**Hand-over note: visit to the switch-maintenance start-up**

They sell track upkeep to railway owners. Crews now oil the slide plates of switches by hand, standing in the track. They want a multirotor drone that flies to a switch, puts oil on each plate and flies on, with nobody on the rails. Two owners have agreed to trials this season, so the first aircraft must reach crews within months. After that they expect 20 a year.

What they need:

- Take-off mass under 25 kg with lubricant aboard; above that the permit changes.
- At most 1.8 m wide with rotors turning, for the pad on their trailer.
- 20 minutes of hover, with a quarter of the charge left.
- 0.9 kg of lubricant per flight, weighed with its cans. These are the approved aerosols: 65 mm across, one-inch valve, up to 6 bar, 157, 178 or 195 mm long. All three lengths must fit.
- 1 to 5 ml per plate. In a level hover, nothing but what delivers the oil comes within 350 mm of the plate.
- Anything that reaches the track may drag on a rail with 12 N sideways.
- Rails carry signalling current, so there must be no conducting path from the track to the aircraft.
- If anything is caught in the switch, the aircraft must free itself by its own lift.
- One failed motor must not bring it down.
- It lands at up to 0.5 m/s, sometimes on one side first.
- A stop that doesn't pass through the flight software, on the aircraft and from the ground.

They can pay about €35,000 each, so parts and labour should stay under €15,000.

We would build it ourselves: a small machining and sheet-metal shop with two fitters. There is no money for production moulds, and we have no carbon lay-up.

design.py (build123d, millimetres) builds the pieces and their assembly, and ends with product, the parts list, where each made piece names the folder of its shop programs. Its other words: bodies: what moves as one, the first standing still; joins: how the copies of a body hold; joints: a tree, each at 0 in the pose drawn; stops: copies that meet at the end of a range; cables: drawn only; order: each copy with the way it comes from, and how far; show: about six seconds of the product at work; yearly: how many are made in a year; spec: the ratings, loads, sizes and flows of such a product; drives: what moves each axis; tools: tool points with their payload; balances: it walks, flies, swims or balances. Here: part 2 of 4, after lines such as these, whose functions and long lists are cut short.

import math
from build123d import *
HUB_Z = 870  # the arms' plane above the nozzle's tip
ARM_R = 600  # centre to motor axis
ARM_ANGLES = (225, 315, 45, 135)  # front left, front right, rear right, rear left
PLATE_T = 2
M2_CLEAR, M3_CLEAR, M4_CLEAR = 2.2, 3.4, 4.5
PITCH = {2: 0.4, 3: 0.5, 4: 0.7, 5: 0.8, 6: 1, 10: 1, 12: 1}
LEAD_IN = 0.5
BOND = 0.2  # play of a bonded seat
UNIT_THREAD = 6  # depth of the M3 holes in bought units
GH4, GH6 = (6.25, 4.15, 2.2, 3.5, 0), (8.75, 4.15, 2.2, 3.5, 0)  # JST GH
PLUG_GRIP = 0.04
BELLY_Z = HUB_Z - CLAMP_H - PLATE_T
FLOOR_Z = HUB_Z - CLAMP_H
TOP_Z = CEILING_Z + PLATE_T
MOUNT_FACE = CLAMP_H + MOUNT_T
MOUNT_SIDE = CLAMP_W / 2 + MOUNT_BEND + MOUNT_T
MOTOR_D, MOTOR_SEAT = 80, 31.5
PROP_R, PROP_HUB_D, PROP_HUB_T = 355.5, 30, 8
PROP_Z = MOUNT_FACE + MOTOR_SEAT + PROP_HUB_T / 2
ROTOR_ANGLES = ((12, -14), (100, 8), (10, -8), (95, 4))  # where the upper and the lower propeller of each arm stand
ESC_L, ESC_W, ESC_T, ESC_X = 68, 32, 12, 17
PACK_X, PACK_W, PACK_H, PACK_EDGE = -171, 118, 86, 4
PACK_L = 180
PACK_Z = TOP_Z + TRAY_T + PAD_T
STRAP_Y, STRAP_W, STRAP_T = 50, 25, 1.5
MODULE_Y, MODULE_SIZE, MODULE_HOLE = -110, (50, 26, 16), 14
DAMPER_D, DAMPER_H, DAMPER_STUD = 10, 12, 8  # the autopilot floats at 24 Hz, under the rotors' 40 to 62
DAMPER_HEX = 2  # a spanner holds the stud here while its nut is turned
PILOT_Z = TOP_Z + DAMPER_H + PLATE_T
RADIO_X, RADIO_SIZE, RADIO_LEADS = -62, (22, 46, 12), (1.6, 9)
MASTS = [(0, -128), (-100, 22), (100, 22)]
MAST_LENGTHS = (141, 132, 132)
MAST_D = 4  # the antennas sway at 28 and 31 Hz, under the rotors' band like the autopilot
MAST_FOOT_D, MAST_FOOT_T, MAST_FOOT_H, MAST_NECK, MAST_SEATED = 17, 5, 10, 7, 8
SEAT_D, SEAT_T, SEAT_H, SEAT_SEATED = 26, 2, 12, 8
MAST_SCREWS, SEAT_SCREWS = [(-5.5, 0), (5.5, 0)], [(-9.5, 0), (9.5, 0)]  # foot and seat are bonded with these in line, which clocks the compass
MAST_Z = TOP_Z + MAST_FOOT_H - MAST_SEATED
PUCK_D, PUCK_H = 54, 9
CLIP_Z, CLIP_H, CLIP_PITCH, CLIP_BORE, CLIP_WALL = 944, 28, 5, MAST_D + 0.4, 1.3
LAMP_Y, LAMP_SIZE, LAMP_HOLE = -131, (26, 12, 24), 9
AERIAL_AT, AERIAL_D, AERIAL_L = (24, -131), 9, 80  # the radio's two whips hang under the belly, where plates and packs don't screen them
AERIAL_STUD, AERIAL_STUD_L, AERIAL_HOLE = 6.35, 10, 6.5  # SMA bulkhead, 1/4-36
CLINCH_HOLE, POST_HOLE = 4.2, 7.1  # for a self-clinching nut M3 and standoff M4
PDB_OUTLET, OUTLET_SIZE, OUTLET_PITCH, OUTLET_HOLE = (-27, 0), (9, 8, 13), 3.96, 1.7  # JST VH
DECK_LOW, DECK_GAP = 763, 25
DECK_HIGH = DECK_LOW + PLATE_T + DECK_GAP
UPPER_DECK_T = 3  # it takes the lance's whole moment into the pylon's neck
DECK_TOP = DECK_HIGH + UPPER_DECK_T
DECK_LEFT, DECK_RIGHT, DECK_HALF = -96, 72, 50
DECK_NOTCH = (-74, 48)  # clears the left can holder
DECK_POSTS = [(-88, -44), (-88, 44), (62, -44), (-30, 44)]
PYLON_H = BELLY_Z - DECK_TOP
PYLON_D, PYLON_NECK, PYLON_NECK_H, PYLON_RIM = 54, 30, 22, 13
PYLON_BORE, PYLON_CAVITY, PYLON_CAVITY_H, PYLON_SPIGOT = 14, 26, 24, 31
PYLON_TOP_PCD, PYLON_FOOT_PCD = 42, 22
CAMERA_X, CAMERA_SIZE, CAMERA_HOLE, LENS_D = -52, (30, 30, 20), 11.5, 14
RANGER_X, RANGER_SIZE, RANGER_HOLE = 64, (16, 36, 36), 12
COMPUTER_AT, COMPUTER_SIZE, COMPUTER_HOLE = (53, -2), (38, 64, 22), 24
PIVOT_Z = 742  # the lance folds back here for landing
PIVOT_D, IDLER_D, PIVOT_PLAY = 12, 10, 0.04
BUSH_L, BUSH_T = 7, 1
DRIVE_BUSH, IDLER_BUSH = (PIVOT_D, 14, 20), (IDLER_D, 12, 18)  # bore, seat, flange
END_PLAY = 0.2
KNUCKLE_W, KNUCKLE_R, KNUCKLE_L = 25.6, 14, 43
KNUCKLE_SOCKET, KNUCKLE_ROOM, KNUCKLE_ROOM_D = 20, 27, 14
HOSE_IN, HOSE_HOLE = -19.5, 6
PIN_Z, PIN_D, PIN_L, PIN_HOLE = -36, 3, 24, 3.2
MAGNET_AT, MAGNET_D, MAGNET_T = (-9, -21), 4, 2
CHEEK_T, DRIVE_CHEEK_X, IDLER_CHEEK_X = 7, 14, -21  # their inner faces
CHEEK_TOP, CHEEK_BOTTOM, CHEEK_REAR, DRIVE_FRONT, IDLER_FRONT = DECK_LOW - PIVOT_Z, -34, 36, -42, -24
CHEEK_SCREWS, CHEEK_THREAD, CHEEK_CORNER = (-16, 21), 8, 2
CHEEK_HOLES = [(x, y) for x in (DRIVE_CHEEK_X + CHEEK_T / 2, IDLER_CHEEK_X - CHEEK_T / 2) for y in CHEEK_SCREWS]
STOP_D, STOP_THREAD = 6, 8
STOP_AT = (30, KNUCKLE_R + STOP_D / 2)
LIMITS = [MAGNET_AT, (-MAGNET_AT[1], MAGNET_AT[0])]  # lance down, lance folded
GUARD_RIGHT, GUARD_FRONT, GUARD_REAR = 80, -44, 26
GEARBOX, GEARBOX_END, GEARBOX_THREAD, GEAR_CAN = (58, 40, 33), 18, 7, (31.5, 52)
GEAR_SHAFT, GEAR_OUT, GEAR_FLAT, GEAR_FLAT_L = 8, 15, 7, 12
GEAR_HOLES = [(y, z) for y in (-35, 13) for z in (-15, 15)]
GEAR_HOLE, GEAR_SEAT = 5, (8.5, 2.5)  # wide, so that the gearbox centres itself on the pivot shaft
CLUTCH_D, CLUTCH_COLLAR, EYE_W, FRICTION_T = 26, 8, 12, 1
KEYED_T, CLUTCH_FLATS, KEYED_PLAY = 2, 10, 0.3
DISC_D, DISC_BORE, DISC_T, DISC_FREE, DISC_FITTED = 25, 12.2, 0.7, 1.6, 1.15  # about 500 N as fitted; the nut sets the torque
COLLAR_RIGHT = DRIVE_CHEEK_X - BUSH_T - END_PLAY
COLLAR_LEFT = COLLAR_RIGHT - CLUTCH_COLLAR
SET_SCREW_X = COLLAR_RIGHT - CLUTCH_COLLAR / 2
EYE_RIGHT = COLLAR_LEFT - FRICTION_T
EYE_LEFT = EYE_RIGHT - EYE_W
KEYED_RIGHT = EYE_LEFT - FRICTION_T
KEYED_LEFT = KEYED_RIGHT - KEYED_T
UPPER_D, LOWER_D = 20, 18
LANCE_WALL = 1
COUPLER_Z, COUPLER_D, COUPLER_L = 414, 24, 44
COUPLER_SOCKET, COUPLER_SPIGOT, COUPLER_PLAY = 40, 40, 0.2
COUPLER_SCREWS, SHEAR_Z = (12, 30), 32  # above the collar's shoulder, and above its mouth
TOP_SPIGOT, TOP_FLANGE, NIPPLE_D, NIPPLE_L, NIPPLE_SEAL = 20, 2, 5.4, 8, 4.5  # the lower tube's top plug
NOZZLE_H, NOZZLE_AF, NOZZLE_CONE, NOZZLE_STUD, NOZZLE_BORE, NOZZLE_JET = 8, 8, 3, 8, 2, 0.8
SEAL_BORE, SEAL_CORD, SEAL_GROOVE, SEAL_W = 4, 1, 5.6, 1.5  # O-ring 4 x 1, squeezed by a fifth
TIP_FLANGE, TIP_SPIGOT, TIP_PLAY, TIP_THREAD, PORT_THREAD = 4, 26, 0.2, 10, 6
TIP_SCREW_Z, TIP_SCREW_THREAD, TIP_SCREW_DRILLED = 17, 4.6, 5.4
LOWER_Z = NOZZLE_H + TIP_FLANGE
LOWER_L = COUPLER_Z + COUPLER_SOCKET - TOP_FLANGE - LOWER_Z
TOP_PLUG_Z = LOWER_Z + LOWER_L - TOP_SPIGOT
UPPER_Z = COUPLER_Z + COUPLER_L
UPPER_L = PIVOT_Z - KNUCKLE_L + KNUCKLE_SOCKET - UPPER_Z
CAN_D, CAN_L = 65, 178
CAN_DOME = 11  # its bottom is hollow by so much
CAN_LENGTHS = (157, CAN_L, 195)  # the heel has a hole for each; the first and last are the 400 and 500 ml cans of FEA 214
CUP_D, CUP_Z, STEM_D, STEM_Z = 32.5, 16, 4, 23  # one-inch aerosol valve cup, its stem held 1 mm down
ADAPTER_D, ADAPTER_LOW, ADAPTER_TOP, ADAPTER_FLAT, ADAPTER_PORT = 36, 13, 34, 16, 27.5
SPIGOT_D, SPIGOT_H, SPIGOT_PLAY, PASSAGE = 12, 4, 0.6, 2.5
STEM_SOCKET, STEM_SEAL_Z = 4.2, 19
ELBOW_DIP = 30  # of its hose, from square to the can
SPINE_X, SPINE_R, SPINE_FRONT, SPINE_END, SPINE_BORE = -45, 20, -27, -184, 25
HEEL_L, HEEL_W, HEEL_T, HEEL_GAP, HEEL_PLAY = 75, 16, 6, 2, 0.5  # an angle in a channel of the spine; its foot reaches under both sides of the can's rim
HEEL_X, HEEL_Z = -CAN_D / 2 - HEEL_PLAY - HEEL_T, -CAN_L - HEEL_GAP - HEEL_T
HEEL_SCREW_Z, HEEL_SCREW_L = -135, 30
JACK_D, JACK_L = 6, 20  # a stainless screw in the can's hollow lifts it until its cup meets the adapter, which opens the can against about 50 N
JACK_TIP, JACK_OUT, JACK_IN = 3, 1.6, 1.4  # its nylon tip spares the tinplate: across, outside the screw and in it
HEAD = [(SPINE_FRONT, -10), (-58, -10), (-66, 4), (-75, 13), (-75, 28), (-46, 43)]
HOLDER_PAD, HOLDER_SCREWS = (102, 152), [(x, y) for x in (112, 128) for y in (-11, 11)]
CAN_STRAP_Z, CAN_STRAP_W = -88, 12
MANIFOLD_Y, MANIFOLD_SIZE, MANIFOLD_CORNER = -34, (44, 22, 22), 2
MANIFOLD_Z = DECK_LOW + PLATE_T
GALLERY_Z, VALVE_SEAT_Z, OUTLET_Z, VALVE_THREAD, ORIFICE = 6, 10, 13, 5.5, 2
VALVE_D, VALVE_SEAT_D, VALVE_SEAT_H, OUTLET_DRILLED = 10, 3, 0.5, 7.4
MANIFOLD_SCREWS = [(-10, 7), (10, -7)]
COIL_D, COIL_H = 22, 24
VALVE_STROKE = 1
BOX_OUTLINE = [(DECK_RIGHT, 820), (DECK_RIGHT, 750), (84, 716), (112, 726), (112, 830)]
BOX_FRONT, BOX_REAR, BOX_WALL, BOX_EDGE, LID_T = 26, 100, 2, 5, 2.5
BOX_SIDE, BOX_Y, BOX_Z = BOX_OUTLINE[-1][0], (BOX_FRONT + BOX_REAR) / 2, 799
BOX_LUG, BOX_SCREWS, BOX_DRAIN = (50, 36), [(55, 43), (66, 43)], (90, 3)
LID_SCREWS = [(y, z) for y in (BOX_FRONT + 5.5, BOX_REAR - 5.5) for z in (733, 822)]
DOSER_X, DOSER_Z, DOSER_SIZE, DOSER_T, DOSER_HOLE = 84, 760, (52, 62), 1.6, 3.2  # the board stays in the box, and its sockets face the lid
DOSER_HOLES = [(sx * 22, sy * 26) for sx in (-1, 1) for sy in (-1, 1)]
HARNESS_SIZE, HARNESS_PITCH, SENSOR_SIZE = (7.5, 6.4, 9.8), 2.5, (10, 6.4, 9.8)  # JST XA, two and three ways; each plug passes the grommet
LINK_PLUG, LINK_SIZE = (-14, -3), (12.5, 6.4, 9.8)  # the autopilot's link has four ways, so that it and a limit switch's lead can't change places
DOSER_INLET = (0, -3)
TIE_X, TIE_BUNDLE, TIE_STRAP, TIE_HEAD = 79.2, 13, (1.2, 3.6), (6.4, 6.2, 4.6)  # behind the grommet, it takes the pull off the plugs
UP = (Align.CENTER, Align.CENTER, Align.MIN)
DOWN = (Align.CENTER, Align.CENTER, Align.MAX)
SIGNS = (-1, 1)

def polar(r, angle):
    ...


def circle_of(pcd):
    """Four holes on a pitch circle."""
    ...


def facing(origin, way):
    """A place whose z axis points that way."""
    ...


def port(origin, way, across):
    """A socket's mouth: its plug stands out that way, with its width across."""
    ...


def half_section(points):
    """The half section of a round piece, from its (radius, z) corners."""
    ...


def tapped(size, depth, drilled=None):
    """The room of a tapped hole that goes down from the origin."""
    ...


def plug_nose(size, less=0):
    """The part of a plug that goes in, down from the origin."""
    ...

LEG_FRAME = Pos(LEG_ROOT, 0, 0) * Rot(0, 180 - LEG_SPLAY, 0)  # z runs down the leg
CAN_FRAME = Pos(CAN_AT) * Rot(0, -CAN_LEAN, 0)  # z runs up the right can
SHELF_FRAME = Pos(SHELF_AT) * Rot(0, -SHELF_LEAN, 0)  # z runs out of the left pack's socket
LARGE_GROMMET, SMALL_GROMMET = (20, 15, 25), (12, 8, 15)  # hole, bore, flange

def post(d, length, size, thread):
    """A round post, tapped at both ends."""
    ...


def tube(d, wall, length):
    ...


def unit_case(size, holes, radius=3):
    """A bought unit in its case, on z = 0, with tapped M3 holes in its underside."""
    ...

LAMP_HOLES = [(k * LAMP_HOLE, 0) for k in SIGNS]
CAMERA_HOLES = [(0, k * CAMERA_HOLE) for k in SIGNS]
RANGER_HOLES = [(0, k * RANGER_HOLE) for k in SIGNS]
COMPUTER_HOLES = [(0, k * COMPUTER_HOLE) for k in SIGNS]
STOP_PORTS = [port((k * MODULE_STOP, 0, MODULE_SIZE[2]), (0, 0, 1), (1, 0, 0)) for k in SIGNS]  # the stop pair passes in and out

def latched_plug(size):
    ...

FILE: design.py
def hex_nut(bore, across, height):
    with BuildPart() as nut:
        r = across / 2
        revolve(half_section([(bore / 2, 0), (r, 0), (1.16 * r, 0.12 * r), (1.16 * r, height - 0.12 * r), (r, height), (bore / 2, height)]), Axis.Z)
        with BuildSketch():
            RegularPolygon(r, 6, major_radius=False)
        extrude(amount=height, mode=Mode.INTERSECT)
    return nut.part


def make_aerial():
    """Its stud passes the plate, and the whip stands on z = 0."""
    with BuildPart() as whip:
        r, stud = AERIAL_D / 2, AERIAL_STUD / 2
        revolve(half_section([(0, -AERIAL_STUD_L), (stud - 0.4, -AERIAL_STUD_L), (stud, 0.4 - AERIAL_STUD_L), (stud, 0), (r, 0), (r, 16), (r - 1, 22), (r - 1.5, AERIAL_L), (0, AERIAL_L)]), Axis.Z)
        fillet(whip.faces().sort_by(Axis.Z)[-1].edges(), 2)
    return whip.part


def make_damper_stud():
    with BuildPart() as stud:
        with BuildSketch():
            RegularPolygon(DAMPER_D / 2, 6, major_radius=False)
        extrude(amount=DAMPER_HEX)
        Cylinder(2, DAMPER_STUD, align=DOWN)
        chamfer(stud.faces().sort_by(Axis.Z)[0].edges(), 0.48)
    return stud.part


def make_damper_gel():
    with BuildPart() as gel:
        with Locations((0, 0, DAMPER_HEX)):
            Cylinder(DAMPER_D / 2 - 0.1, DAMPER_H - 2 * DAMPER_HEX, align=UP)
    return gel.part


MAST_FOOT_OUTSIDE = [(MAST_FOOT_D / 2, 0), (MAST_FOOT_D / 2, MAST_FOOT_T - LEAD_IN), (MAST_FOOT_D / 2 - LEAD_IN, MAST_FOOT_T), (MAST_NECK / 2, MAST_FOOT_T),
                     (MAST_NECK / 2, MAST_FOOT_H - LEAD_IN), (MAST_NECK / 2 - LEAD_IN, MAST_FOOT_H)]


def make_mast_socket():
    with BuildPart() as socket:
        revolve(half_section([(0, 0), *MAST_FOOT_OUTSIDE, (0, MAST_FOOT_H)]), Axis.Z)
        with Locations((0, 0, MAST_FOOT_H)):
            CounterSinkHole((MAST_D + BOND) / 2, (MAST_D + BOND) / 2 + LEAD_IN, MAST_SEATED, 90)
        with Locations(*MAST_SCREWS):
            Hole(1.5)
    return socket.part


def mast_rod(length):
    with BuildPart() as rod:
        Cylinder(MAST_D / 2, length, align=UP)
    return rod.part


def make_front_mast():
    return mast_rod(MAST_LENGTHS[0])


def make_side_mast():
    return mast_rod(MAST_LENGTHS[1])


SEAT_OUTSIDE = [(MAST_NECK / 2 - LEAD_IN, 0), (MAST_NECK / 2, LEAD_IN), (MAST_NECK / 2, SEAT_H - SEAT_T - 2), (MAST_NECK / 2 + 2, SEAT_H - SEAT_T), (SEAT_D / 2, SEAT_H - SEAT_T),
                (SEAT_D / 2, SEAT_H)]


def make_antenna_seat():
    with BuildPart() as seat:
        revolve(half_section([(0, 0), *SEAT_OUTSIDE, (0, SEAT_H)]), Axis.Z)
        with Locations(Rot(180, 0, 0)):
            CounterSinkHole((MAST_D + BOND) / 2, (MAST_D + BOND) / 2 + LEAD_IN, SEAT_SEATED, 90)
        with Locations(*SEAT_SCREWS):
            Hole(M3_CLEAR / 2)
    return seat.part


def make_antenna():
    with BuildPart() as puck:
        with BuildSketch(Plane.XZ):
            with BuildLine():
                Polyline((0, PUCK_H), (0, 0), (PUCK_D / 2 - 8, 0), (PUCK_D / 2, 2.5), (PUCK_D / 2, 4.5))
                TangentArc((0, PUCK_H), (PUCK_D / 2, 4.5), tangent=(1, 0))
            make_face()
        revolve(axis=Axis.Z)
        with Locations(*SEAT_SCREWS):
            Hole(1.5, UNIT_THREAD)
    return puck.part


def make_mast_clip():
    """Holds the antenna's lead to its mast."""
    with BuildPart() as clip:
        with BuildSketch():
            Circle(CLIP_BORE / 2 + CLIP_WALL)
            with Locations((0, -CLIP_PITCH)):
                Circle(3)
            Rectangle(6, CLIP_PITCH, align=(Align.CENTER, Align.MAX))
            Circle(CLIP_BORE / 2, mode=Mode.SUBTRACT)
            with Locations((0, -CLIP_PITCH)):
                Circle(1.6, mode=Mode.SUBTRACT)
                Rectangle(2, 4, align=(Align.CENTER, Align.MAX), mode=Mode.SUBTRACT)
        extrude(amount=CLIP_H)
    return clip.part


def make_status_lamp():
    return unit_case(LAMP_SIZE, LAMP_HOLES, 2)


def make_arming_button():
    with BuildPart() as button:
        revolve(half_section([(0, -18), (5, -18), (5, -12), (6, -12), (6, 0), (7, 0), (7, 0.7), (6.2, 1.5), (4.5, 1.5), (4.5, 1.8), (0, 1.8)]), Axis.Z)
        with Locations(*[(k * 2.5, 0, -18) for k in SIGNS]):
            Box(0.5, 2.2, 5, align=DOWN)
    return button.part


def make_button_nut():
    with BuildPart() as nut:
        with BuildSketch(Plane.XY.offset(-PLATE_T)):
            RegularPolygon(7, 6, major_radius=False)
            Circle(6, mode=Mode.SUBTRACT)
        extrude(amount=-3)
    return nut.part


# Payload cluster

PYLON_OUTSIDE = [(PYLON_NECK / 2 - LEAD_IN, 0), (PYLON_NECK / 2, LEAD_IN), (PYLON_NECK / 2, PYLON_NECK_H), (PYLON_D / 2, PYLON_H - PYLON_RIM), (PYLON_D / 2, PYLON_H),
                 (PYLON_SPIGOT / 2, PYLON_H), (PYLON_SPIGOT / 2, PYLON_H + PLATE_T - LEAD_IN), (PYLON_SPIGOT / 2 - LEAD_IN, PYLON_H + PLATE_T)]
PYLON_INSIDE = [(PYLON_CAVITY / 2 + LEAD_IN, PYLON_H + PLATE_T), (PYLON_CAVITY / 2, PYLON_H + PLATE_T - LEAD_IN), (PYLON_CAVITY / 2, PYLON_H - PYLON_CAVITY_H + 8),
                (PYLON_BORE / 2, PYLON_H - PYLON_CAVITY_H - 4), (PYLON_BORE / 2, 0)]
PYLON_THREAD = 9


def make_pylon():
    with BuildPart() as pylon:
        revolve(half_section(PYLON_OUTSIDE + PYLON_INSIDE), Axis.Z)
        with Locations(*[Pos(x, y, PYLON_H) for x, y in circle_of(PYLON_TOP_PCD)], *[Pos(x, y, 0) * Rot(180, 0, 0) for x, y in circle_of(PYLON_FOOT_PCD)]):
            add(tapped(4, PYLON_THREAD), mode=Mode.SUBTRACT)
    return pylon.part


def deck_outline():
    with BuildSketch() as outline:
        with Locations((DECK_LEFT, 0)):
            Rectangle(DECK_RIGHT - DECK_LEFT, 2 * DECK_HALF, align=(Align.MIN, Align.CENTER))
        with Locations((DECK_NOTCH[0], 0)):
            Rectangle(DECK_HALF, DECK_NOTCH[1], align=(Align.MAX, Align.CENTER), mode=Mode.SUBTRACT)
        fillet(outline.vertices(), 4)
        with Locations(*DECK_POSTS, *BOX_SCREWS):
            Circle(M3_CLEAR / 2, mode=Mode.SUBTRACT)
    return outline.sketch


def make_upper_deck():
    with BuildPart() as deck:
        with BuildSketch():
            add(deck_outline())
            Circle(PYLON_BORE / 2, mode=Mode.SUBTRACT)
            with Locations((0, MANIFOLD_Y)):
                Circle(COIL_D / 2 + 1, mode=Mode.SUBTRACT)
            with Locations((CAMERA_X + 4, 0)):
                RectangleRounded(32, 64, 8, mode=Mode.SUBTRACT)
            with Locations(*circle_of(PYLON_FOOT_PCD)):
                Circle(M4_CLEAR / 2, mode=Mode.SUBTRACT)
            with Locations(*[(COMPUTER_AT[0] + x, COMPUTER_AT[1] + y) for x, y in COMPUTER_HOLES]):
                Circle(M3_CLEAR / 2, mode=Mode.SUBTRACT)
        extrude(amount=UPPER_DECK_T)
    return deck.part


def make_lower_deck():
    with BuildPart() as deck:
        with BuildSketch():
            add(deck_outline())
            with Locations((CAMERA_X, 0)):
                Circle(LENS_D / 2 + 0.25, mode=Mode.SUBTRACT)
            with Locations(*CHEEK_HOLES, *[(CAMERA_X + x, y) for x, y in CAMERA_HOLES], *[(RANGER_X + x, y) for x, y in RANGER_HOLES],
                           *[(x, MANIFOLD_Y + y) for x, y in MANIFOLD_SCREWS]):
                Circle(M3_CLEAR / 2, mode=Mode.SUBTRACT)
        extrude(amount=PLATE_T)
    return deck.part


def make_guard():
    """Shields the gear motor; the end of its slot is the lance's stop when it hangs."""
    with BuildPart() as guard:
        with BuildSketch() as outline:
            left = IDLER_CHEEK_X - CHEEK_T - 3
            with Locations((left, GUARD_FRONT)):
                Rectangle(GUARD_RIGHT - left, GUARD_REAR - GUARD_FRONT, align=Align.MIN)
            with Locations((IDLER_CHEEK_X + 4, -KNUCKLE_R)):
                Rectangle(DRIVE_CHEEK_X - IDLER_CHEEK_X - 4, 2 * GUARD_REAR, align=Align.MIN, mode=Mode.SUBTRACT)
            fillet(outline.vertices(), 1)
            with Locations((RANGER_X, 0)):
                RectangleRounded(RANGER_SIZE[0] + 4, RANGER_SIZE[1], 5, mode=Mode.SUBTRACT)  # the rangefinder looks through here
            with Locations(*CHEEK_HOLES):
                Circle(M3_CLEAR / 2, mode=Mode.SUBTRACT)
        extrude(amount=PLATE_T)
    return guard.part


def make_camera():
    with BuildPart() as camera:
        add(unit_case(CAMERA_SIZE, CAMERA_HOLES))
        Cylinder(LENS_D / 2, 5, align=DOWN)
        with Locations((0, 0, -5)):
            Hole(LENS_D / 2 - 2, 1)
    return camera.part


def make_rangefinder():
    with BuildPart() as ranger:
        add(unit_case(RANGER_SIZE, RANGER_HOLES))
        with Locations(*[(0, k * 8, RANGER_SIZE[2]) for k in SIGNS]):
            Hole(5.5, 2)  # sender and receiver
    return ranger.part


CAMERA_PORT = port((-COMPUTER_SIZE[0] / 2, 22 - COMPUTER_AT[1], 9), (-1, 0, 0), (0, 1, 0))
RANGER_PORT = port((RANGER_X - COMPUTER_AT[0], -COMPUTER_SIZE[1] / 2, 9), (0, -1, 0), (1, 0, 0))


def make_computer():
    with BuildPart() as computer:
        add(unit_case(COMPUTER_SIZE, COMPUTER_HOLES))
        with Locations((0, 0, COMPUTER_SIZE[2])):
            with GridLocations(5, 1, 6, 1):
                Box(2.5, COMPUTER_SIZE[1], 10, mode=Mode.SUBTRACT)  # cooling fins
        with Locations(CAMERA_PORT, RANGER_PORT):
            add(plug_nose(GH4, PLUG_GRIP), mode=Mode.SUBTRACT)
    return computer.part


# Lance. Cheeks, knuckle and pivot shaft have their origin on the fold's axis

def cheek(front, x, seat):
    """What both cheeks share, from x to x + CHEEK_T."""
    with BuildPart() as plate:
        with BuildSketch(Plane.YZ.offset(x)):
            with Locations((front, CHEEK_BOTTOM)):
                RectangleRounded(CHEEK_REAR - front, CHEEK_TOP - CHEEK_BOTTOM, CHEEK_CORNER, align=Align.MIN)
            Circle(seat / 2, mode=Mode.SUBTRACT)
            with Locations(STOP_AT):
                Circle(M3_CLEAR / 2, mode=Mode.SUBTRACT)
        extrude(amount=CHEEK_T)
        for z, way in ((CHEEK_TOP, 1), (CHEEK_BOTTOM, -1)):
            with Locations(*[facing((x + CHEEK_T / 2, y, z), (0, 0, way)) for y in CHEEK_SCREWS]):
                add(tapped(3, CHEEK_THREAD), mode=Mode.SUBTRACT)
    return plate.part


def make_drive_cheek():
    seat = DRIVE_BUSH[1]
    with BuildPart() as plate:
        add(cheek(DRIVE_FRONT, DRIVE_CHEEK_X, seat))
        with Locations(facing((DRIVE_CHEEK_X, 0, 0), (-1, 0, 0))):
            CounterSinkHole(seat / 2, seat / 2 + LEAD_IN, CHEEK_T, 90)
        with Locations(*[facing((DRIVE_CHEEK_X, y, z), (-1, 0, 0)) for y, z in GEAR_HOLES]):
            CounterBoreHole(GEAR_HOLE / 2, GEAR_SEAT[0] / 2, GEAR_SEAT[1], CHEEK_T)
    return plate.part


def make_idler_cheek():
    seat = IDLER_BUSH[1]
    with BuildPart() as plate:
        add(cheek(IDLER_FRONT, IDLER_CHEEK_X - CHEEK_T, seat))
        with Locations(facing((IDLER_CHEEK_X, 0, 0), (1, 0, 0))):
            CounterSinkHole(seat / 2, seat / 2 + LEAD_IN, CHEEK_T, 90)
        with Locations(*[facing((IDLER_CHEEK_X, y, z), (1, 0, 0)) for y, z in LIMITS]):
            Hole(M3_CLEAR / 2, CHEEK_T)
    return plate.part


def make_stop_bar():
    return post(STOP_D, DRIVE_CHEEK_X - IDLER_CHEEK_X, 3, STOP_THREAD)


def knuckle_side():
    with BuildSketch(Plane.YZ) as side:
        Circle(KNUCKLE_R)
        Rectangle(2 * KNUCKLE_R, KNUCKLE_L, align=(Align.CENTER, Align.MAX))
    return side.sketch


def make_knuckle():
    with BuildPart() as knuckle:
        extrude(Pos(EYE_LEFT, 0, 0) * knuckle_side(), EYE_W)
        with Locations((0, 0, -KNUCKLE_R)):
            Box(KNUCKLE_W, 2 * KNUCKLE_R, KNUCKLE_L - KNUCKLE_R, align=DOWN)
        with Locations(facing((EYE_RIGHT, 0, 0), (1, 0, 0))):
            CounterSinkHole(PIVOT_D / 2, PIVOT_D / 2 + LEAD_IN, EYE_W, 90)
        with Locations(facing((-KNUCKLE_W / 2, *MAGNET_AT), (-1, 0, 0))):
            Hole((MAGNET_D + BOND) / 2, MAGNET_T)
        with Locations(facing((0, 0, -KNUCKLE_L), (0, 0, -1))):
            CounterSinkHole((UPPER_D + BOND) / 2, (UPPER_D + BOND) / 2 + LEAD_IN, KNUCKLE_SOCKET, 90)
            Hole(KNUCKLE_ROOM_D / 2, KNUCKLE_ROOM)
        with Locations(facing((0, 0, PIN_Z), (1, 0, 0))):
            Hole(PIN_D / 2)
        with Locations(facing((0, -KNUCKLE_R, HOSE_IN), (0, -1, 0))):
            CounterSinkHole(HOSE_HOLE / 2, HOSE_HOLE / 2 + LEAD_IN, KNUCKLE_R, 90)
    return knuckle.part


PIVOT_R, IDLER_R = (PIVOT_D - PIVOT_PLAY) / 2, (IDLER_D - PIVOT_PLAY) / 2
PIVOT_LEFT, PIVOT_RIGHT, PIVOT_SHOULDER = IDLER_CHEEK_X - CHEEK_T, DRIVE_CHEEK_X + CHEEK_T - 1.2, IDLER_CHEEK_X + BUSH_T + END_PLAY
PIVOT_IDLER_END = [(IDLER_R - LEAD_IN, PIVOT_LEFT), (IDLER_R, PIVOT_LEFT + LEAD_IN), (IDLER_R, PIVOT_SHOULDER), (PIVOT_R - 0.3, PIVOT_SHOULDER), (PIVOT_R, PIVOT_SHOULDER + 0.3),
                   (PIVOT_R, COLLAR_LEFT), (CLUTCH_D / 2, COLLAR_LEFT)]
PIVOT_DRIVE_END = [(PIVOT_R - LEAD_IN, PIVOT_RIGHT), (PIVOT_R, PIVOT_RIGHT - LEAD_IN), (PIVOT_R, COLLAR_RIGHT), (CLUTCH_D / 2 - LEAD_IN, COLLAR_RIGHT), (CLUTCH_D / 2, COLLAR_RIGHT - LEAD_IN)]
PIVOT_BORE, PIVOT_BORE_L = GEAR_SHAFT + 0.03, 15
FLATS_END, CLUTCH_THREAD_END = KEYED_RIGHT + 0.6, KEYED_LEFT + 0.5  # the keyed washer can follow the friction washers' wear


def make_pivot_shaft():
    """Along z; M12 x 1 from its shoulder on, and the set screw in its collar at +y."""
    with BuildPart() as shaft:
        revolve(half_section([(0, PIVOT_LEFT), *PIVOT_IDLER_END, *PIVOT_DRIVE_END[::-1], (0, PIVOT_RIGHT)]), Axis.Z)
        with Locations(*[(0, k * (CLUTCH_FLATS + PIVOT_D) / 2, FLATS_END) for k in SIGNS]):
            Box(PIVOT_D, PIVOT_D, FLATS_END - PIVOT_SHOULDER, align=DOWN, mode=Mode.SUBTRACT)
        with Locations((0, 0, PIVOT_RIGHT)):
            CounterSinkHole(PIVOT_BORE / 2, PIVOT_BORE / 2 + LEAD_IN, PIVOT_BORE_L, 90)
        with Locations(facing((0, CLUTCH_D / 2, SET_SCREW_X), (0, 1, 0))):
            Hole(2, CLUTCH_D / 2)
    return shaft.part


def make_keyed_washer():
    """It turns with the shaft, so that slipping can't undo the nut."""
    with BuildSketch() as key:
        Circle((PIVOT_D + KEYED_PLAY) / 2)
        Rectangle(CLUTCH_D, CLUTCH_FLATS + KEYED_PLAY, mode=Mode.INTERSECT)
    with BuildPart() as washer:
        with BuildSketch():
            Circle(CLUTCH_D / 2)
            add(key.sketch, mode=Mode.SUBTRACT)
        extrude(amount=KEYED_T)
    return washer.part


def make_disc_spring():
    """Drawn unloaded; the nut presses it down to DISC_FITTED."""
    with BuildPart() as disc:
        revolve(half_section([(DISC_D / 2, 0), (DISC_D / 2, DISC_T), (DISC_BORE / 2, DISC_FREE), (DISC_BORE / 2, DISC_FREE - DISC_T)]), Axis.Z)
    return disc.part


def flanged_bush(bore, seat, flange):
    with BuildPart() as bush:
        end = BUSH_T - BUSH_L
        revolve(half_section([(bore / 2, end), (seat / 2 - 0.45, end), (seat / 2, end + 0.8), (seat / 2, 0), (flange / 2, 0), (flange / 2, BUSH_T),
                              (bore / 2 + 0.3, BUSH_T), (bore / 2, BUSH_T - 0.3)]), Axis.Z)
    return bush.part


def make_fold_gearbox():
    with BuildPart() as gearbox:
        with BuildSketch():
            with Locations((GEARBOX_END - GEARBOX[0] / 2, 0)):
                RectangleRounded(*GEARBOX[:2], 3)
        extrude(amount=-GEARBOX[2])
        Cylinder(6.5, 1, align=UP)
        Hole(GEAR_SHAFT / 2 + 0.05)
        with Locations(*GEAR_HOLES):
            Hole(2, GEARBOX_THREAD)
    return gearbox.part


def make_fold_motor():
    back = GEARBOX_END - GEARBOX[0] - GEAR_CAN[1]
    with BuildPart() as motor:
        with Locations(facing((back, 0, -GEARBOX[2] / 2), (1, 0, 0))):
            Cylinder(GEAR_CAN[0] / 2, GEAR_CAN[1], align=UP)
            fillet(motor.faces().sort_by(Axis.X)[0].edges(), 1.5)
            Cylinder(6.3, 2.4, align=DOWN)  # the rear bearing
        with Locations(*[(back - 4, k * 10.4, -GEARBOX[2] / 2) for k in SIGNS]):
            Box(8, 0.5, 2.8)  # tags
    return motor.part


def make_fold_output():
    with BuildPart() as shaft:
        with Locations((0, 0, GEAR_OUT)):
            Cylinder(GEAR_SHAFT / 2, GEAR_OUT + GEARBOX[2], align=DOWN)
        chamfer(shaft.edges().filter_by(GeomType.CIRCLE), 0.4)
        with Locations((GEAR_FLAT, 0, GEAR_OUT)):
            Box(GEAR_SHAFT, GEAR_SHAFT, GEAR_FLAT_L, align=DOWN, mode=Mode.SUBTRACT)
    return shaft.part


def make_limit_switch():
    return unit_case((10, 10, 7), [(0, 0)], 1.5)


def make_upper_lance():
    with BuildPart() as lance:
        add(tube(UPPER_D, LANCE_WALL, UPPER_L))
        with Locations(facing((0, 0, PIVOT_Z + PIN_Z - UPPER_Z), (1, 0, 0))):
            Hole(PIN_HOLE / 2)
        with Locations(*[facing((0, UPPER_D / 2, z), (0, 1, 0)) for z in COUPLER_SCREWS]):
            Hole(M3_CLEAR / 2, UPPER_D / 2)
    return lance.part


def make_lower_lance():
    with BuildPart() as lance:
        add(tube(LOWER_D, LANCE_WALL, LOWER_L))
        with Locations(facing((0, LOWER_D / 2, TIP_SCREW_Z - TIP_FLANGE), (0, 1, 0))):
            Hole(M3_CLEAR / 2, LOWER_D / 2)
        with Locations(facing((0, LOWER_D / 2, COUPLER_Z + SHEAR_Z - LOWER_Z), (0, 1, 0))):
            Hole(M2_CLEAR / 2, LOWER_D / 2)
    return lance.part


COUPLER_R, COUPLER_TOP, COUPLER_BORE = (UPPER_D - COUPLER_PLAY) / 2 - LANCE_WALL, COUPLER_L + COUPLER_SPIGOT, LOWER_D + COUPLER_PLAY
COUPLER_OUTSIDE = [(COUPLER_D / 2 - 1.5, 0), (COUPLER_D / 2, 3), (COUPLER_D / 2, COUPLER_L - 2), (COUPLER_D / 2 - 1, COUPLER_L), (COUPLER_R, COUPLER_L),
                   (COUPLER_R, COUPLER_TOP - LEAD_IN), (COUPLER_R - LEAD_IN, COUPLER_TOP)]
COUPLER_PASSAGE, COUPLER_SEAT = 3.2, NIPPLE_L + 1.5


def make_lance_collar():
    """Its spigot stands in the upper tube, and the lower tube in its socket; the oil passes down its middle."""
    with BuildPart() as collar:
        revolve(half_section([(COUPLER_PASSAGE / 2, 0), *COUPLER_OUTSIDE, (COUPLER_PASSAGE / 2, COUPLER_TOP)]), Axis.Z)
        with Locations((0, 0, COUPLER_TOP)):
            add(tapped(5, PORT_THREAD), mode=Mode.SUBTRACT)
        with Locations(Rot(180, 0, 0)):
            CounterSinkHole(COUPLER_BORE / 2, COUPLER_BORE / 2 + LEAD_IN, COUPLER_SOCKET, 90)
        with Locations(facing((0, 0, COUPLER_SOCKET), (0, 0, -1))):
            CounterSinkHole(SEAL_GROOVE / 2, SEAL_GROOVE / 2 + LEAD_IN, COUPLER_SEAT, 90)
        with Locations(*[facing((0, COUPLER_R, COUPLER_L + z), (0, 1, 0)) for z in COUPLER_SCREWS]):
            add(tapped(3, TIP_SCREW_THREAD, TIP_SCREW_DRILLED), mode=Mode.SUBTRACT)
        with Locations(facing((0, COUPLER_D / 2, SHEAR_Z), (0, 1, 0))):
            Hole(M2_CLEAR / 2, COUPLER_D / 2)
    return collar.part


TIP_R, TIP_L = (LOWER_D - 2 * LANCE_WALL - TIP_PLAY) / 2, TIP_FLANGE + TIP_SPIGOT
TIP_OUTSIDE = [(LOWER_D / 2 - 1, 0), (LOWER_D / 2, 1), (LOWER_D / 2, TIP_FLANGE), (TIP_R, TIP_FLANGE), (TIP_R, TIP_L - LEAD_IN), (TIP_R - LEAD_IN, TIP_L)]
SEAL_LEAD_IN = 0.25


def make_tip_plug():
    """One screw holds it in the lance; it comes out with the check valve and the hose's end."""
    with BuildPart() as plug:
        revolve(half_section([(NOZZLE_BORE / 2, 0), *TIP_OUTSIDE, (NOZZLE_BORE / 2, TIP_L)]), Axis.Z)
        with Locations((0, 0, TIP_L)):
            add(tapped(5, PORT_THREAD), mode=Mode.SUBTRACT)
        with Locations(Rot(180, 0, 0)):
            add(tapped(5, TIP_THREAD), mode=Mode.SUBTRACT)
            CounterSinkHole(SEAL_GROOVE / 2, SEAL_GROOVE / 2 + SEAL_LEAD_IN, SEAL_W, 90)
        with Locations(facing((0, TIP_R, TIP_SCREW_Z), (0, 1, 0))):
            add(tapped(3, TIP_SCREW_THREAD, TIP_SCREW_DRILLED), mode=Mode.SUBTRACT)
    return plug.part


TOP_FACE, TOP_R = TOP_SPIGOT + TOP_FLANGE, COUPLER_BORE / 2 - 0.05
TOP_L = TOP_FACE + NIPPLE_L
TOP_OUTSIDE = [(TIP_R - LEAD_IN, 0), (TIP_R, LEAD_IN), (TIP_R, TOP_SPIGOT), (TOP_R, TOP_SPIGOT), (TOP_R, TOP_FACE - LEAD_IN), (TOP_R - LEAD_IN, TOP_FACE), (NIPPLE_D / 2, TOP_FACE),
               (NIPPLE_D / 2, TOP_L - LEAD_IN), (NIPPLE_D / 2 - LEAD_IN, TOP_L)]
TOP_SCREW_Z = COUPLER_Z + SHEAR_Z - TOP_PLUG_Z


def make_top_plug():
    """It closes the lower tube's top, and its nipple plugs into the collar."""
    with BuildPart() as plug:
        revolve(half_section([(NOZZLE_BORE / 2, 0), *TOP_OUTSIDE, (NOZZLE_BORE / 2, TOP_L)]), Axis.Z)
        with BuildSketch(Plane.XY.offset(TOP_FACE + NIPPLE_SEAL)):
            Circle(NIPPLE_D)
            Circle(SEAL_BORE / 2, mode=Mode.SUBTRACT)
        extrude(amount=SEAL_W / 2, both=True, mode=Mode.SUBTRACT)
        with Locations(Rot(180, 0, 0)):
            add(tapped(5, PORT_THREAD), mode=Mode.SUBTRACT)
        with Locations(facing((0, TIP_R, TOP_SCREW_Z), (0, 1, 0))):
            add(tapped(2, TIP_SCREW_THREAD, TIP_SCREW_DRILLED), mode=Mode.SUBTRACT)
    return plug.part


NOZZLE_NOSE = [(1.2, 0), (NOZZLE_AF / 2 - 0.5, NOZZLE_CONE), (NOZZLE_AF / 2 + 1, NOZZLE_CONE + 0.8)]
NOZZLE_TAIL = [(NOZZLE_AF / 2 + 1, NOZZLE_H), (SEAL_BORE / 2, NOZZLE_H), (SEAL_BORE / 2, NOZZLE_H + SEAL_W), (2.5, NOZZLE_H + SEAL_W),
               (2.5, NOZZLE_H + NOZZLE_STUD), (1.9, NOZZLE_H + NOZZLE_STUD + 0.6)]
NOZZLE_L = NOZZLE_TAIL[-1][1]


def make_nozzle():
    with BuildPart() as nozzle:
        revolve(half_section([(NOZZLE_JET / 2, 0), *NOZZLE_NOSE, *NOZZLE_TAIL, (NOZZLE_BORE / 2, NOZZLE_L), (NOZZLE_BORE / 2, NOZZLE_CONE), (NOZZLE_JET / 2, NOZZLE_CONE - 0.36)]), Axis.Z)
        with BuildSketch():
            RegularPolygon(NOZZLE_AF / 2, 6, major_radius=False)
        extrude(amount=NOZZLE_L, mode=Mode.INTERSECT)
    return nozzle.part


# Dosing. Can, adapter and holder have their origin in the middle of the can's shoulder

def make_can():
    r = CAN_D / 2
    with BuildPart() as can:
        with BuildSketch(Plane.XZ):
            with BuildLine():
                Polyline((0, CAN_DOME - CAN_L), (0, STEM_Z), (STEM_D / 2, STEM_Z), (STEM_D / 2, CUP_Z - 2), (5, CUP_Z - 2), (5, CUP_Z - 5), (12.7, CUP_Z - 5), (12.7, CUP_Z), (CUP_D / 2, CUP_Z), (CUP_D / 2, CUP_Z - 4))
                RadiusArc((CUP_D / 2, CUP_Z - 4), (r - 3, 0), 24)
                Polyline((r - 3, 0), (r - 2, 2), (r - 0.5, 2), (r - 0.5, -2), (r - 1.5, -2.5), (r, -6), (r, -CAN_L + 5), (r - 1, -CAN_L + 3.5), (r, -CAN_L + 3), (r, -CAN_L), (r - 2.5, -CAN_L))
                TangentArc((0, CAN_DOME - CAN_L), (r - 2.5, -CAN_L), tangent=(1, 0))
            make_face()
        revolve(axis=Axis.Z)
    return can.part


ADAPTER_OUTSIDE = [(ADAPTER_D / 2, ADAPTER_LOW), (ADAPTER_D / 2, ADAPTER_TOP - 1), (ADAPTER_D / 2 - 1, ADAPTER_TOP), (SPIGOT_D / 2, ADAPTER_TOP),
                   (SPIGOT_D / 2, ADAPTER_TOP + SPIGOT_H - LEAD_IN), (SPIGOT_D / 2 - LEAD_IN, ADAPTER_TOP + SPIGOT_H)]
ADAPTER_RECESS = [(STEM_SOCKET / 2 + LEAD_IN, CUP_Z), (CUP_D / 2 + 0.1, CUP_Z), (CUP_D / 2 + 0.1, ADAPTER_LOW + LEAD_IN), (CUP_D / 2 + 0.1 + LEAD_IN, ADAPTER_LOW)]
ADAPTER_STEP = ADAPTER_PORT - 6.5


def make_can_adapter():
    """Sits on the valve cup, holds the stem down in an O-ring and leads the oil out at -y."""
    with BuildPart() as adapter:
        revolve(half_section([*ADAPTER_OUTSIDE, (0, ADAPTER_TOP + SPIGOT_H), (0, ADAPTER_PORT + 2.75), (PASSAGE / 2, ADAPTER_PORT + 2), (PASSAGE / 2, STEM_Z), (STEM_SOCKET / 2, STEM_Z),
                              (STEM_SOCKET / 2, CUP_Z + LEAD_IN), *ADAPTER_RECESS]), Axis.Z)
        with Locations((0, 0, STEM_SEAL_Z)):
            Cylinder(SEAL_GROOVE / 2, SEAL_W, mode=Mode.SUBTRACT)
        with Locations((0, -ADAPTER_FLAT, ADAPTER_STEP)):
            Box(ADAPTER_D, 5, ADAPTER_TOP, align=(Align.CENTER, Align.MAX, Align.MIN), mode=Mode.SUBTRACT)
        with Locations(facing((0, -ADAPTER_FLAT, ADAPTER_PORT), (0, -1, 0))):
            add(tapped(5, PORT_THREAD), mode=Mode.SUBTRACT)
            Hole(PASSAGE / 2, ADAPTER_FLAT)
    return adapter.part


def on_can(x, y, z):
    """A place of the product, seen from the right can."""
    return CAN_FRAME.inverse() * Pos(x, y, z)


HEEL_HOLES = [HEEL_SCREW_Z + length + HEEL_GAP + HEEL_T for length in CAN_LENGTHS]  # above the heel's underside
HEEL_SEAT_X, HEEL_WALL = HEEL_X + HEEL_T - HEEL_SCREW_L, 3
CHANNEL_L = HEEL_SCREW_Z - HEEL_HOLES[0] + HEEL_L + 2 - SPINE_END


def make_can_heel():
    """Its corner stands at the origin, and its foot runs along x."""
    with BuildPart() as heel:
        with BuildSketch(Plane.XZ):
            Rectangle(HEEL_L, HEEL_T, align=Align.MIN)
            Rectangle(HEEL_T, HEEL_L, align=Align.MIN)
        extrude(amount=HEEL_W / 2, both=True)
        with Locations(*[facing((0, 0, z), (-1, 0, 0)) for z in HEEL_HOLES]):
            Hole(2, HEEL_T)
        with Locations((-HEEL_X, 0, HEEL_T)):
            Hole(JACK_D / 2, HEEL_T)
    return heel.part

def make_can_holder():
    pad = [on_can(x, 0, BELLY_Z).position for x in HOLDER_PAD]
    with BuildPart() as head:
        with BuildSketch(Plane.XZ) as side:
            Polygon(*HEAD, *[(p.X, p.Z) for p in pad], (pad[1].X, ADAPTER_TOP), (SPINE_FRONT, ADAPTER_TOP), align=None)
            fillet([side.vertices().sort_by_distance((*p, 0))[0] for p in HEAD[2:]], 9)
        extrude(amount=SPINE_R, both=True)
        fillet([e for e in head.edges() if abs(abs(e.center().Y) - SPINE_R) < 0.01 and e.center().X < pad[0].X - 1 and e.center().Z > HEAD[0][1] + 1], 6)
    with BuildPart() as holder:
        with BuildSketch(Plane.XY.offset(SPINE_END)):
            with Locations((SPINE_X, 0)):
                Circle(SPINE_R - 0.5)
                Rectangle(SPINE_FRONT - SPINE_X, 2 * SPINE_R - 1, align=(Align.MIN, Align.CENTER))
        extrude(amount=12 - SPINE_END)
        add(head.part)
        with Locations((0, 0, SPINE_END)):
            Cylinder(CAN_D / 2, ADAPTER_TOP - SPINE_END, align=UP, mode=Mode.SUBTRACT)
        with Locations((SPINE_X - 3.5, 0, 4 - CAN_L)):
            Cylinder(SPINE_BORE / 2, CAN_L + 18, align=UP, mode=Mode.SUBTRACT)
        with Locations((HEEL_X - HEEL_WALL, 0, SPINE_END)):
            Box(HEEL_WALL + HEEL_T, HEEL_W + 2 * HEEL_WALL, CHANNEL_L + HEEL_WALL, align=(Align.MIN, Align.CENTER, Align.MIN))
        with Locations((HEEL_X, 0, SPINE_END)):
            Box(CAN_D / 2, HEEL_W + HEEL_PLAY, CHANNEL_L, align=(Align.MIN, Align.CENTER, Align.MIN), mode=Mode.SUBTRACT)
        with Locations(facing((HEEL_SEAT_X, 0, HEEL_SCREW_Z), (-1, 0, 0))):
            Cylinder(5, HEEL_X - HEEL_SEAT_X, align=DOWN)  # a post across the hollow bears the heel's screw
            Cylinder(4, SPINE_R, align=UP, mode=Mode.SUBTRACT)
            Hole(M4_CLEAR / 2, HEEL_SCREW_L)
        with Locations((SPINE_X - 8, 0, 4 - CAN_L)):
            Hole(6, 4 - CAN_L - SPINE_END)  # lets the powder out
        with Locations(*[(SPINE_X + 6, k * SPINE_R, CAN_STRAP_Z - CAN_STRAP_W) for k in SIGNS]):
            Cylinder(3.5, CAN_L, align=DOWN, mode=Mode.SUBTRACT)  # flutes
        with BuildSketch(Plane.XY.offset(ADAPTER_TOP)):
            with Locations((10, 0)):
                SlotCenterToCenter(20, SPIGOT_D + SPIGOT_PLAY)
        extrude(amount=SPIGOT_H + SPIGOT_PLAY, mode=Mode.SUBTRACT)  # the adapter's spigot slides in here
        with Locations(*[on_can(x, y, BELLY_Z) for x, y in HOLDER_SCREWS]):
            Hole(2.5, 10)
    return holder.part


def make_can_strap():
    r0, r1 = CAN_D / 2, SPINE_R - 0.5
    angle = math.degrees(math.acos((r0 - r1) / SPINE_X))
    (x0, y0), (x1, y1) = polar(r0, angle), polar(r1, angle)
    with BuildSketch() as bundle:
        with BuildLine():
            ThreePointArc((x0, -y0), (r0, 0), (x0, y0))
            Line((x0, y0), (SPINE_X + x1, y1))
            ThreePointArc((SPINE_X + x1, y1), (SPINE_X - r1, 0), (SPINE_X + x1, -y1))
            Line((SPINE_X + x1, -y1), (x0, -y0))
        make_face()
    with BuildPart() as strap:
        with BuildSketch():
            offset(bundle.sketch, STRAP_T)
            add(bundle.sketch, mode=Mode.SUBTRACT)
        extrude(amount=CAN_STRAP_W / 2, both=True)
    return strap.part


MANIFOLD_THREAD = 6


def make_manifold():
    """Both cans feed the gallery; the valve's plunger shuts a raised seat between it and the outlet at -y."""
    length, width, height = MANIFOLD_SIZE
    with BuildPart() as block:
        with BuildSketch():
            RectangleRounded(length, width, MANIFOLD_CORNER)
        extrude(amount=height)
        with Locations((0, 0, height)):
            Hole(VALVE_D / 2, VALVE_THREAD)  # M10 x 1
            Hole((VALVE_D - PITCH[VALVE_D]) / 2, height - VALVE_SEAT_Z + VALVE_SEAT_H)
        with Locations((0, 0, VALVE_SEAT_Z)):
            Cylinder(VALVE_SEAT_D / 2, VALVE_SEAT_H, align=DOWN)
            Cylinder(ORIFICE / 2, VALVE_SEAT_Z - GALLERY_Z, align=DOWN, mode=Mode.SUBTRACT)
        with Locations(*[facing((k * length / 2, 0, GALLERY_Z), (k, 0, 0)) for k in SIGNS]):
            add(tapped(5, PORT_THREAD), mode=Mode.SUBTRACT)
            Hole(PASSAGE / 2, length / 2)
        with Locations(facing((0, -width / 2, OUTLET_Z), (0, -1, 0))):
            add(tapped(5, PORT_THREAD, OUTLET_DRILLED), mode=Mode.SUBTRACT)
        with Locations(*[facing((x, y, 0), (0, 0, -1)) for x, y in MANIFOLD_SCREWS]):
            add(tapped(3, MANIFOLD_THREAD), mode=Mode.SUBTRACT)
    return block.part


PLUNGER_TOP = 14


def make_valve_body():
    with BuildPart() as body:
        revolve(half_section([(3.05, -5), (4.5, -5), (5, -4.5), (5, COIL_H + 4), (6, COIL_H + 4), (6, COIL_H + 6), (0, COIL_H + 6),
                              (0, PLUNGER_TOP + VALVE_STROKE), (3.05, PLUNGER_TOP + VALVE_STROKE)]), Axis.Z)
        with BuildSketch():
            RegularPolygon(7, 6, major_radius=False)
            Circle(4, mode=Mode.SUBTRACT)
        extrude(amount=4)
    return body.part


def make_valve_coil():
    with BuildPart() as coil:
        with BuildSketch(Plane.XY.offset(4)):
            Circle(COIL_D / 2)
            Circle(5, mode=Mode.SUBTRACT)
        extrude(amount=COIL_H)
        fillet(coil.edges().filter_by(GeomType.CIRCLE).group_by(SortBy.RADIUS)[-1], 1.5)
    return coil.part


def make_valve_plunger():
    with BuildPart() as plunger:
        with Locations((0, 0, PLUNGER_TOP)):
            Cylinder(3, PLUNGER_TOP + MANIFOLD_SIZE[2] - VALVE_SEAT_Z, align=DOWN)
        chamfer(plunger.edges().filter_by(GeomType.CIRCLE), 0.6)
    return plunger.part


FITTING_H, ELBOW_H, ELBOW_REACH = 16.7, 12, 18.5


def make_hose_fitting():
    with BuildPart() as fitting:
        revolve(half_section([(1.25, -4), (2, -4), (2.5, -3.5), (2.5, 0), (4.9, 0), (4.9, 13.9), (4.3, 14.5), (2.95, 14.5), (2.95, 15.6), (4, 15.6), (4, FITTING_H),
                              (2.1, FITTING_H), (2.1, 1.7), (1.25, 1.7)]), Axis.Z)
        with BuildSketch():
            RegularPolygon(5, 6, major_radius=False)
            Circle(3, mode=Mode.SUBTRACT)
        extrude(amount=4)
    return fitting.part


def make_hose_elbow():
    with BuildPart() as elbow:
        Cylinder(2.5, 4, align=DOWN)
        chamfer(elbow.faces().sort_by(Axis.Z)[0].edges(), 0.48)
        with BuildSketch():
            RegularPolygon(4, 6, major_radius=False)
        extrude(amount=4)
        with Locations((0, 0, 4)):
            Cylinder(5.25, ELBOW_H + 1.25, align=UP)
        fillet(elbow.faces().sort_by(Axis.Z)[-1].edges(), 2)
        with Locations(facing((0, 0, ELBOW_H - 0.01), (1, 0, 0))):
            Cylinder(4.9, ELBOW_REACH - 2.2, align=UP)
            Cylinder(4, ELBOW_REACH, align=UP)
            Cylinder(2.1, ELBOW_REACH, align=UP, mode=Mode.SUBTRACT)
        with Locations((0, 0, ELBOW_H)):
            Cylinder(1.25, ELBOW_H + 4, align=DOWN, mode=Mode.SUBTRACT)
    return elbow.part


def box_body(inset, reach=0):
    """The dosing box's outside, or its room; reach carries the room out through the lid's face."""
    with BuildPart() as body:
        with BuildSketch(Plane.XZ.offset(-BOX_FRONT - inset)) as side:
            Polygon(*BOX_OUTLINE, align=None)
            if inset:
                offset(amount=-inset, kind=Kind.INTERSECTION)
            fillet(side.vertices().filter_by(lambda v: v.X < BOX_SIDE - 10), 10 - inset)
        extrude(amount=BOX_FRONT - BOX_REAR + 2 * inset)
        fillet([e for e in body.edges() if e.bounding_box().size.Y < 0.01 and e.center().X < BOX_SIDE - inset - 0.1], BOX_EDGE - inset)
        if reach:
            extrude(body.faces().sort_by(Axis.X)[-1], reach)
    return body.part


def make_dosing_box():
    with BuildPart() as box:
        add(box_body(0))
        add(box_body(BOX_WALL, 5), mode=Mode.SUBTRACT)
        with Locations(*[facing((BOX_SIDE, y, z), (1, 0, 0)) for y, z in LID_SCREWS]):
            Cylinder(4.2, 9, align=DOWN)
            Hole(2, 6.5)
        with Locations((*BOX_LUG, DECK_LOW + PLATE_T)):
            Box(DECK_RIGHT - BOX_LUG[0] + 1, DECK_HALF - BOX_LUG[1], DECK_GAP, align=Align.MIN)  # stands between the decks
        with Locations(*[facing((x, y, z), (0, 0, way)) for x, y in BOX_SCREWS for z, way in ((DECK_LOW + PLATE_T, -1), (DECK_HIGH, 1))]):
            Hole(2, 7)
        with BuildPart():
            with Locations(*[facing((DOSER_X, BOX_Y + y, DOSER_Z + z), (1, 0, 0)) for y, z in DOSER_HOLES]):
                Cylinder(4, DOSER_X - DECK_RIGHT, align=DOWN)  # the board's bosses
            add(box_body(0), mode=Mode.INTERSECT)
        with Locations(*[facing((DOSER_X, BOX_Y + y, DOSER_Z + z), (1, 0, 0)) for y, z in DOSER_HOLES]):
            Hole(2, 4.8)
        with Locations(facing((DECK_RIGHT, BOX_Y, BOX_Z), (-1, 0, 0))):
            Hole(LARGE_GROMMET[0] / 2, BOX_WALL)
        with Locations((BOX_DRAIN[0], BOX_Y, BOX_OUTLINE[2][1])):
            Cylinder(BOX_DRAIN[1] / 2, 10, align=UP, mode=Mode.SUBTRACT)  # drain
    return box.part


def make_dosing_lid():
    with BuildPart() as lid:
        extrude(box_body(0).faces().sort_by(Axis.X)[-1], LID_T)
        with Locations(*[facing((BOX_SIDE, y, z), (1, 0, 0)) for y, z in LID_SCREWS]):
            Hole(M3_CLEAR / 2, LID_T)
    return lid.part


def make_dosing_board():
    with BuildPart() as board:
        with BuildSketch():
            Rectangle(*DOSER_SIZE)
            with Locations(*DOSER_HOLES):
                Circle(DOSER_HOLE / 2, mode=Mode.SUBTRACT)
            with Locations(*[(DOSER_INLET[0] + k * OUTLET_PITCH / 2, DOSER_INLET[1]) for k in SIGNS]):
                Circle(OUTLET_HOLE / 2, mode=Mode.SUBTRACT)
        extrude(amount=DOSER_T)
    return board.part


def make_harness_plug():
    return latched_plug(HARNESS_SIZE)


def make_sensor_plug():
    return latched_plug(SENSOR_SIZE)


def make_link_plug():
    return latched_plug(LINK_SIZE)


def make_cable_tie():
    """Round a bundle that runs along y; its head is at -x, -z."""
    r, (t, w) = TIE_BUNDLE / 2, TIE_STRAP
    with BuildSketch() as bundle:
        Circle(r)
        Rectangle(r, r, align=Align.MAX)
    with BuildPart() as tie:
        with BuildSketch(Plane.XZ):
            offset(bundle.sketch, t, kind=Kind.INTERSECTION)
            add(bundle.sketch, mode=Mode.SUBTRACT)
        extrude(amount=w / 2, both=True)
        with Locations((-r - t / 2, 0, -r)):
            Box(*TIE_HEAD, align=DOWN)
    return tie.part


# Standard parts

def screw(d, length, head, key, key_depth):
    """A screw with that half section of its head, and a hexagon socket."""
    with BuildPart() as part:
        revolve(half_section([(0, -length), (0.38 * d, -length), (d / 2, 0.12 * d - length), *head, (0, head[-1][1])]), Axis.Z)
        with BuildSketch(Plane.XY.offset(head[-1][1])):
            RegularPolygon(key / 2, 6, major_radius=False)
        extrude(amount=-key_depth, mode=Mode.SUBTRACT)
    return part.part


def cap_screw(length):
    return screw(4, length, [(2, 0), (3.5, 0), (3.5, 3.6), (3.15, 4)], 3, 2.2)


def button_screw(d, length):
    r, h = 0.95 * d, 0.55 * d
    return screw(d, length, [(d / 2, 0), (r, 0), (r, 0.15 * h), (0.9 * r, 0.42 * h), (0.7 * r, 0.76 * h), (0.42 * r, h)], {3: 2, 4: 2.5}[d], 0.6 * h)


def set_screw(d, length):
    return screw(d, length, [(d / 2, 0)], d / 2, 0.5 * d)


def make_jack_screw():
    """The end of its tip lies on z = 0, and its socket at the top."""
    with BuildPart() as jack:
        with Locations((0, 0, JACK_L)):
            add(set_screw(JACK_D, JACK_L - JACK_OUT))
        Cylinder(JACK_TIP / 2, JACK_OUT + JACK_IN, align=UP, mode=Mode.SUBTRACT)
    return jack.part


def make_jack_tip():
    with BuildPart() as tip:
        Cylinder(JACK_TIP / 2, JACK_OUT + JACK_IN, align=UP)
        chamfer(tip.edges().sort_by(Axis.Z)[0], 0.25)
    return tip.part


def make_shear_screw():
    return screw(2, 8, [(1, 0), (1.9, 0), (1.9, 1.8), (1.7, 2)], 1.5, 1.1)


def lock_nut(d, across, height):
    with BuildPart() as nut:
        add(hex_nut(d, across, 0.8 * d))
        revolve(half_section([(d / 2, 0), (0.47 * across, 0), (0.47 * across, height - 0.5), (0.4 * across, height), (d / 2, height)]), Axis.Z)
    return nut.part


def make_clutch_nut():
    with BuildPart() as nut:
        revolve(half_section([(PIVOT_D / 2, 0), (9, 0), (10.5, 1.2), (10.5, 4.8), (9, 6), (PIVOT_D / 2, 6)]), Axis.Z)
        with BuildSketch():
            RegularPolygon(9, 6, major_radius=False)
        extrude(amount=6, mode=Mode.INTERSECT)
    return nut.part


def make_o_ring():
    with BuildPart() as ring:
        Torus((SEAL_BORE + SEAL_CORD) / 2, SEAL_CORD / 2)
    return ring.part


def make_clinch_nut():
    with BuildPart() as nut:
        revolve(half_section([(1.5, -0.9), (CLINCH_HOLE / 2, -0.9), (CLINCH_HOLE / 2, 0), (3.15, 0), (3.15, 1.5), (1.5, 1.5)]), Axis.Z)
    return nut.part


def sleeve(d, bore, z0, z1):
    with BuildPart() as part:
        revolve(half_section([(bore / 2, z0), (d / 2, z0), (d / 2, z1), (bore / 2, z1)]), Axis.Z)
    return part.part


def make_magnet():
    with BuildPart() as magnet:
        Cylinder(MAGNET_D / 2, MAGNET_T, align=UP)
        chamfer(magnet.edges().filter_by(GeomType.CIRCLE), 0.15)
    return magnet.part


def spring_pin(d, length):
    with BuildPart() as pin:
        Cylinder(d / 2, length)
        chamfer(pin.edges().filter_by(GeomType.CIRCLE), 0.1 * d)
        Hole(0.3 * d)
        Box(0.12 * d, d, length, align=(Align.CENTER, Align.MAX, Align.CENTER), mode=Mode.SUBTRACT)
    return pin.part


def grommet(hole, bore, flange):
    """For a panel of 2 mm, whose outer face lies on z = 0."""
    with BuildPart() as ring:
        with Locations((0, 0, 1), (0, 0, -PLATE_T - 1)):
            Cylinder(flange / 2, 2)
        fillet(ring.edges().filter_by(GeomType.CIRCLE), 0.8)
        Cylinder(hole / 2, PLATE_T, align=DOWN)
        Hole(bore / 2)
        fillet(ring.edges().filter_by(GeomType.CIRCLE).filter_by(lambda e: abs(e.radius - bore / 2) < 0.01), 0.4)
    return ring.part


# Places

FLIP = Rot(180, 0, 0)
ALONG_X, AGAINST_X, ALONG_Y, AGAINST_Y = Rot(0, 90, 0), Rot(0, -90, 0), Rot(-90, 0, 0), Rot(90, 0, 0)  # z turned that way
ARMS = [Pos(0, 0, HUB_Z) * Rot(0, 0, a) for a in ARM_ANGLES]
MOUNTS = [arm * Pos(ARM_R, 0, 0) * turn for arm in ARMS for turn in (Location(), FLIP)]  # upper, then lower, of each arm
MOTORS = [mount * Pos(0, 0, MOUNT_FACE) for mount in MOUNTS]
ROTOR_NAMES = [f"{arm} {level} rotor" for arm in ("front left", "front right", "rear right", "rear left") for level in ("upper", "lower")]
ROTOR_SENSE = [-1, 1, 1, -1, -1, 1, 1, -1]  # 1: anticlockwise from above
PROPS = [Pos(*polar(ARM_R, a), HUB_Z + k * PROP_Z) * Rot(0, 0, turn) for a, turns in zip(ARM_ANGLES, ROTOR_ANGLES) for k, turn in zip((1, -1), turns)]
BELLS = [prop * (FLIP if n % 2 else Location()) * Pos(0, 0, -MOTOR_SEAT - PROP_HUB_T / 2) for n, prop in enumerate(PROPS)]
BRACKETS = [Pos(0, 0, BELLY_Z) * Rot(0, 0, a) for a in ARM_ANGLES]
LEGS = [bracket * LEG_FRAME for bracket in BRACKETS]
SIDES = [Location(), Rot(0, 0, 180)]
CANS = [side * CAN_FRAME for side in SIDES]  # right, left
JACKS = [can * Pos(0, 0, CAN_DOME - CAN_L) * FLIP for can in CANS]
ADAPTERS = [CANS[0], CANS[1] * Rot(0, 0, 180)]  # both ports face forward
ELBOWS = [adapter * Pos(0, -ADAPTER_FLAT, ADAPTER_PORT) * AGAINST_Y * Rot(0, 0, turn) for adapter, turn in zip(ADAPTERS, (180 + ELBOW_DIP, -ELBOW_DIP))]
PIVOT = Pos(0, 0, PIVOT_Z)
GEAR_MOTOR = Location(Plane((DRIVE_CHEEK_X + CHEEK_T, 0, PIVOT_Z), x_dir=(0, 1, 0), z_dir=(-1, 0, 0)))
MANIFOLD = Pos(0, MANIFOLD_Y, MANIFOLD_Z)
VALVE = MANIFOLD * Pos(0, 0, MANIFOLD_SIZE[2])
INLETS = [MANIFOLD * Pos(k * MANIFOLD_SIZE[0] / 2, 0, GALLERY_Z) * turn for k, turn in ((1, ALONG_X), (-1, AGAINST_X))]
OUTLET = MANIFOLD * Pos(0, -MANIFOLD_SIZE[1] / 2, OUTLET_Z) * AGAINST_Y
DOSER = Location(Plane((DOSER_X, BOX_Y, DOSER_Z), x_dir=(0, 1, 0), z_dir=(1, 0, 0)))
SEATS = [(x, y, MAST_Z + length - SEAT_SEATED) for (x, y), length in zip(MASTS, MAST_LENGTHS)]
BALANCES = [Pos(PACK_X - 2, -PACK_L / 2, PACK_Z + 24) * Rot(0, -20, 0), Pos(PACK_X - 2, 10 - PACK_L / 2, PACK_Z + PACK_H + 4)]  # one for each brick
SHELVES = [side * Pos(0, 0, TOP_Z) * SHELF_FRAME for side in SIDES]
MODULES = [side * Pos(0, MODULE_Y, FLOOR_Z) for side in SIDES]
CONTROLLERS = [mount * Pos(ESC_X, MOUNT_SIDE, 0) * ALONG_Y for mount in MOUNTS]
PILOT, RADIO, COMPUTER = Pos(0, 0, PILOT_Z), Pos(RADIO_X, 0, TOP_Z), Pos(*COMPUTER_AT, DECK_TOP)
STOP_PLUGS = [MODULES[0] * STOP_PORTS[0], *[MODULES[1] * p for p in STOP_PORTS]]


def above(places, z):
    return [Pos(x, y, z) for x, y in places]


def below(places, z):
    return [Pos(x, y, z) * FLIP for x, y in places]


def shifted(places, dx, dy):
    return [(x + dx, y + dy) for x, y in places]
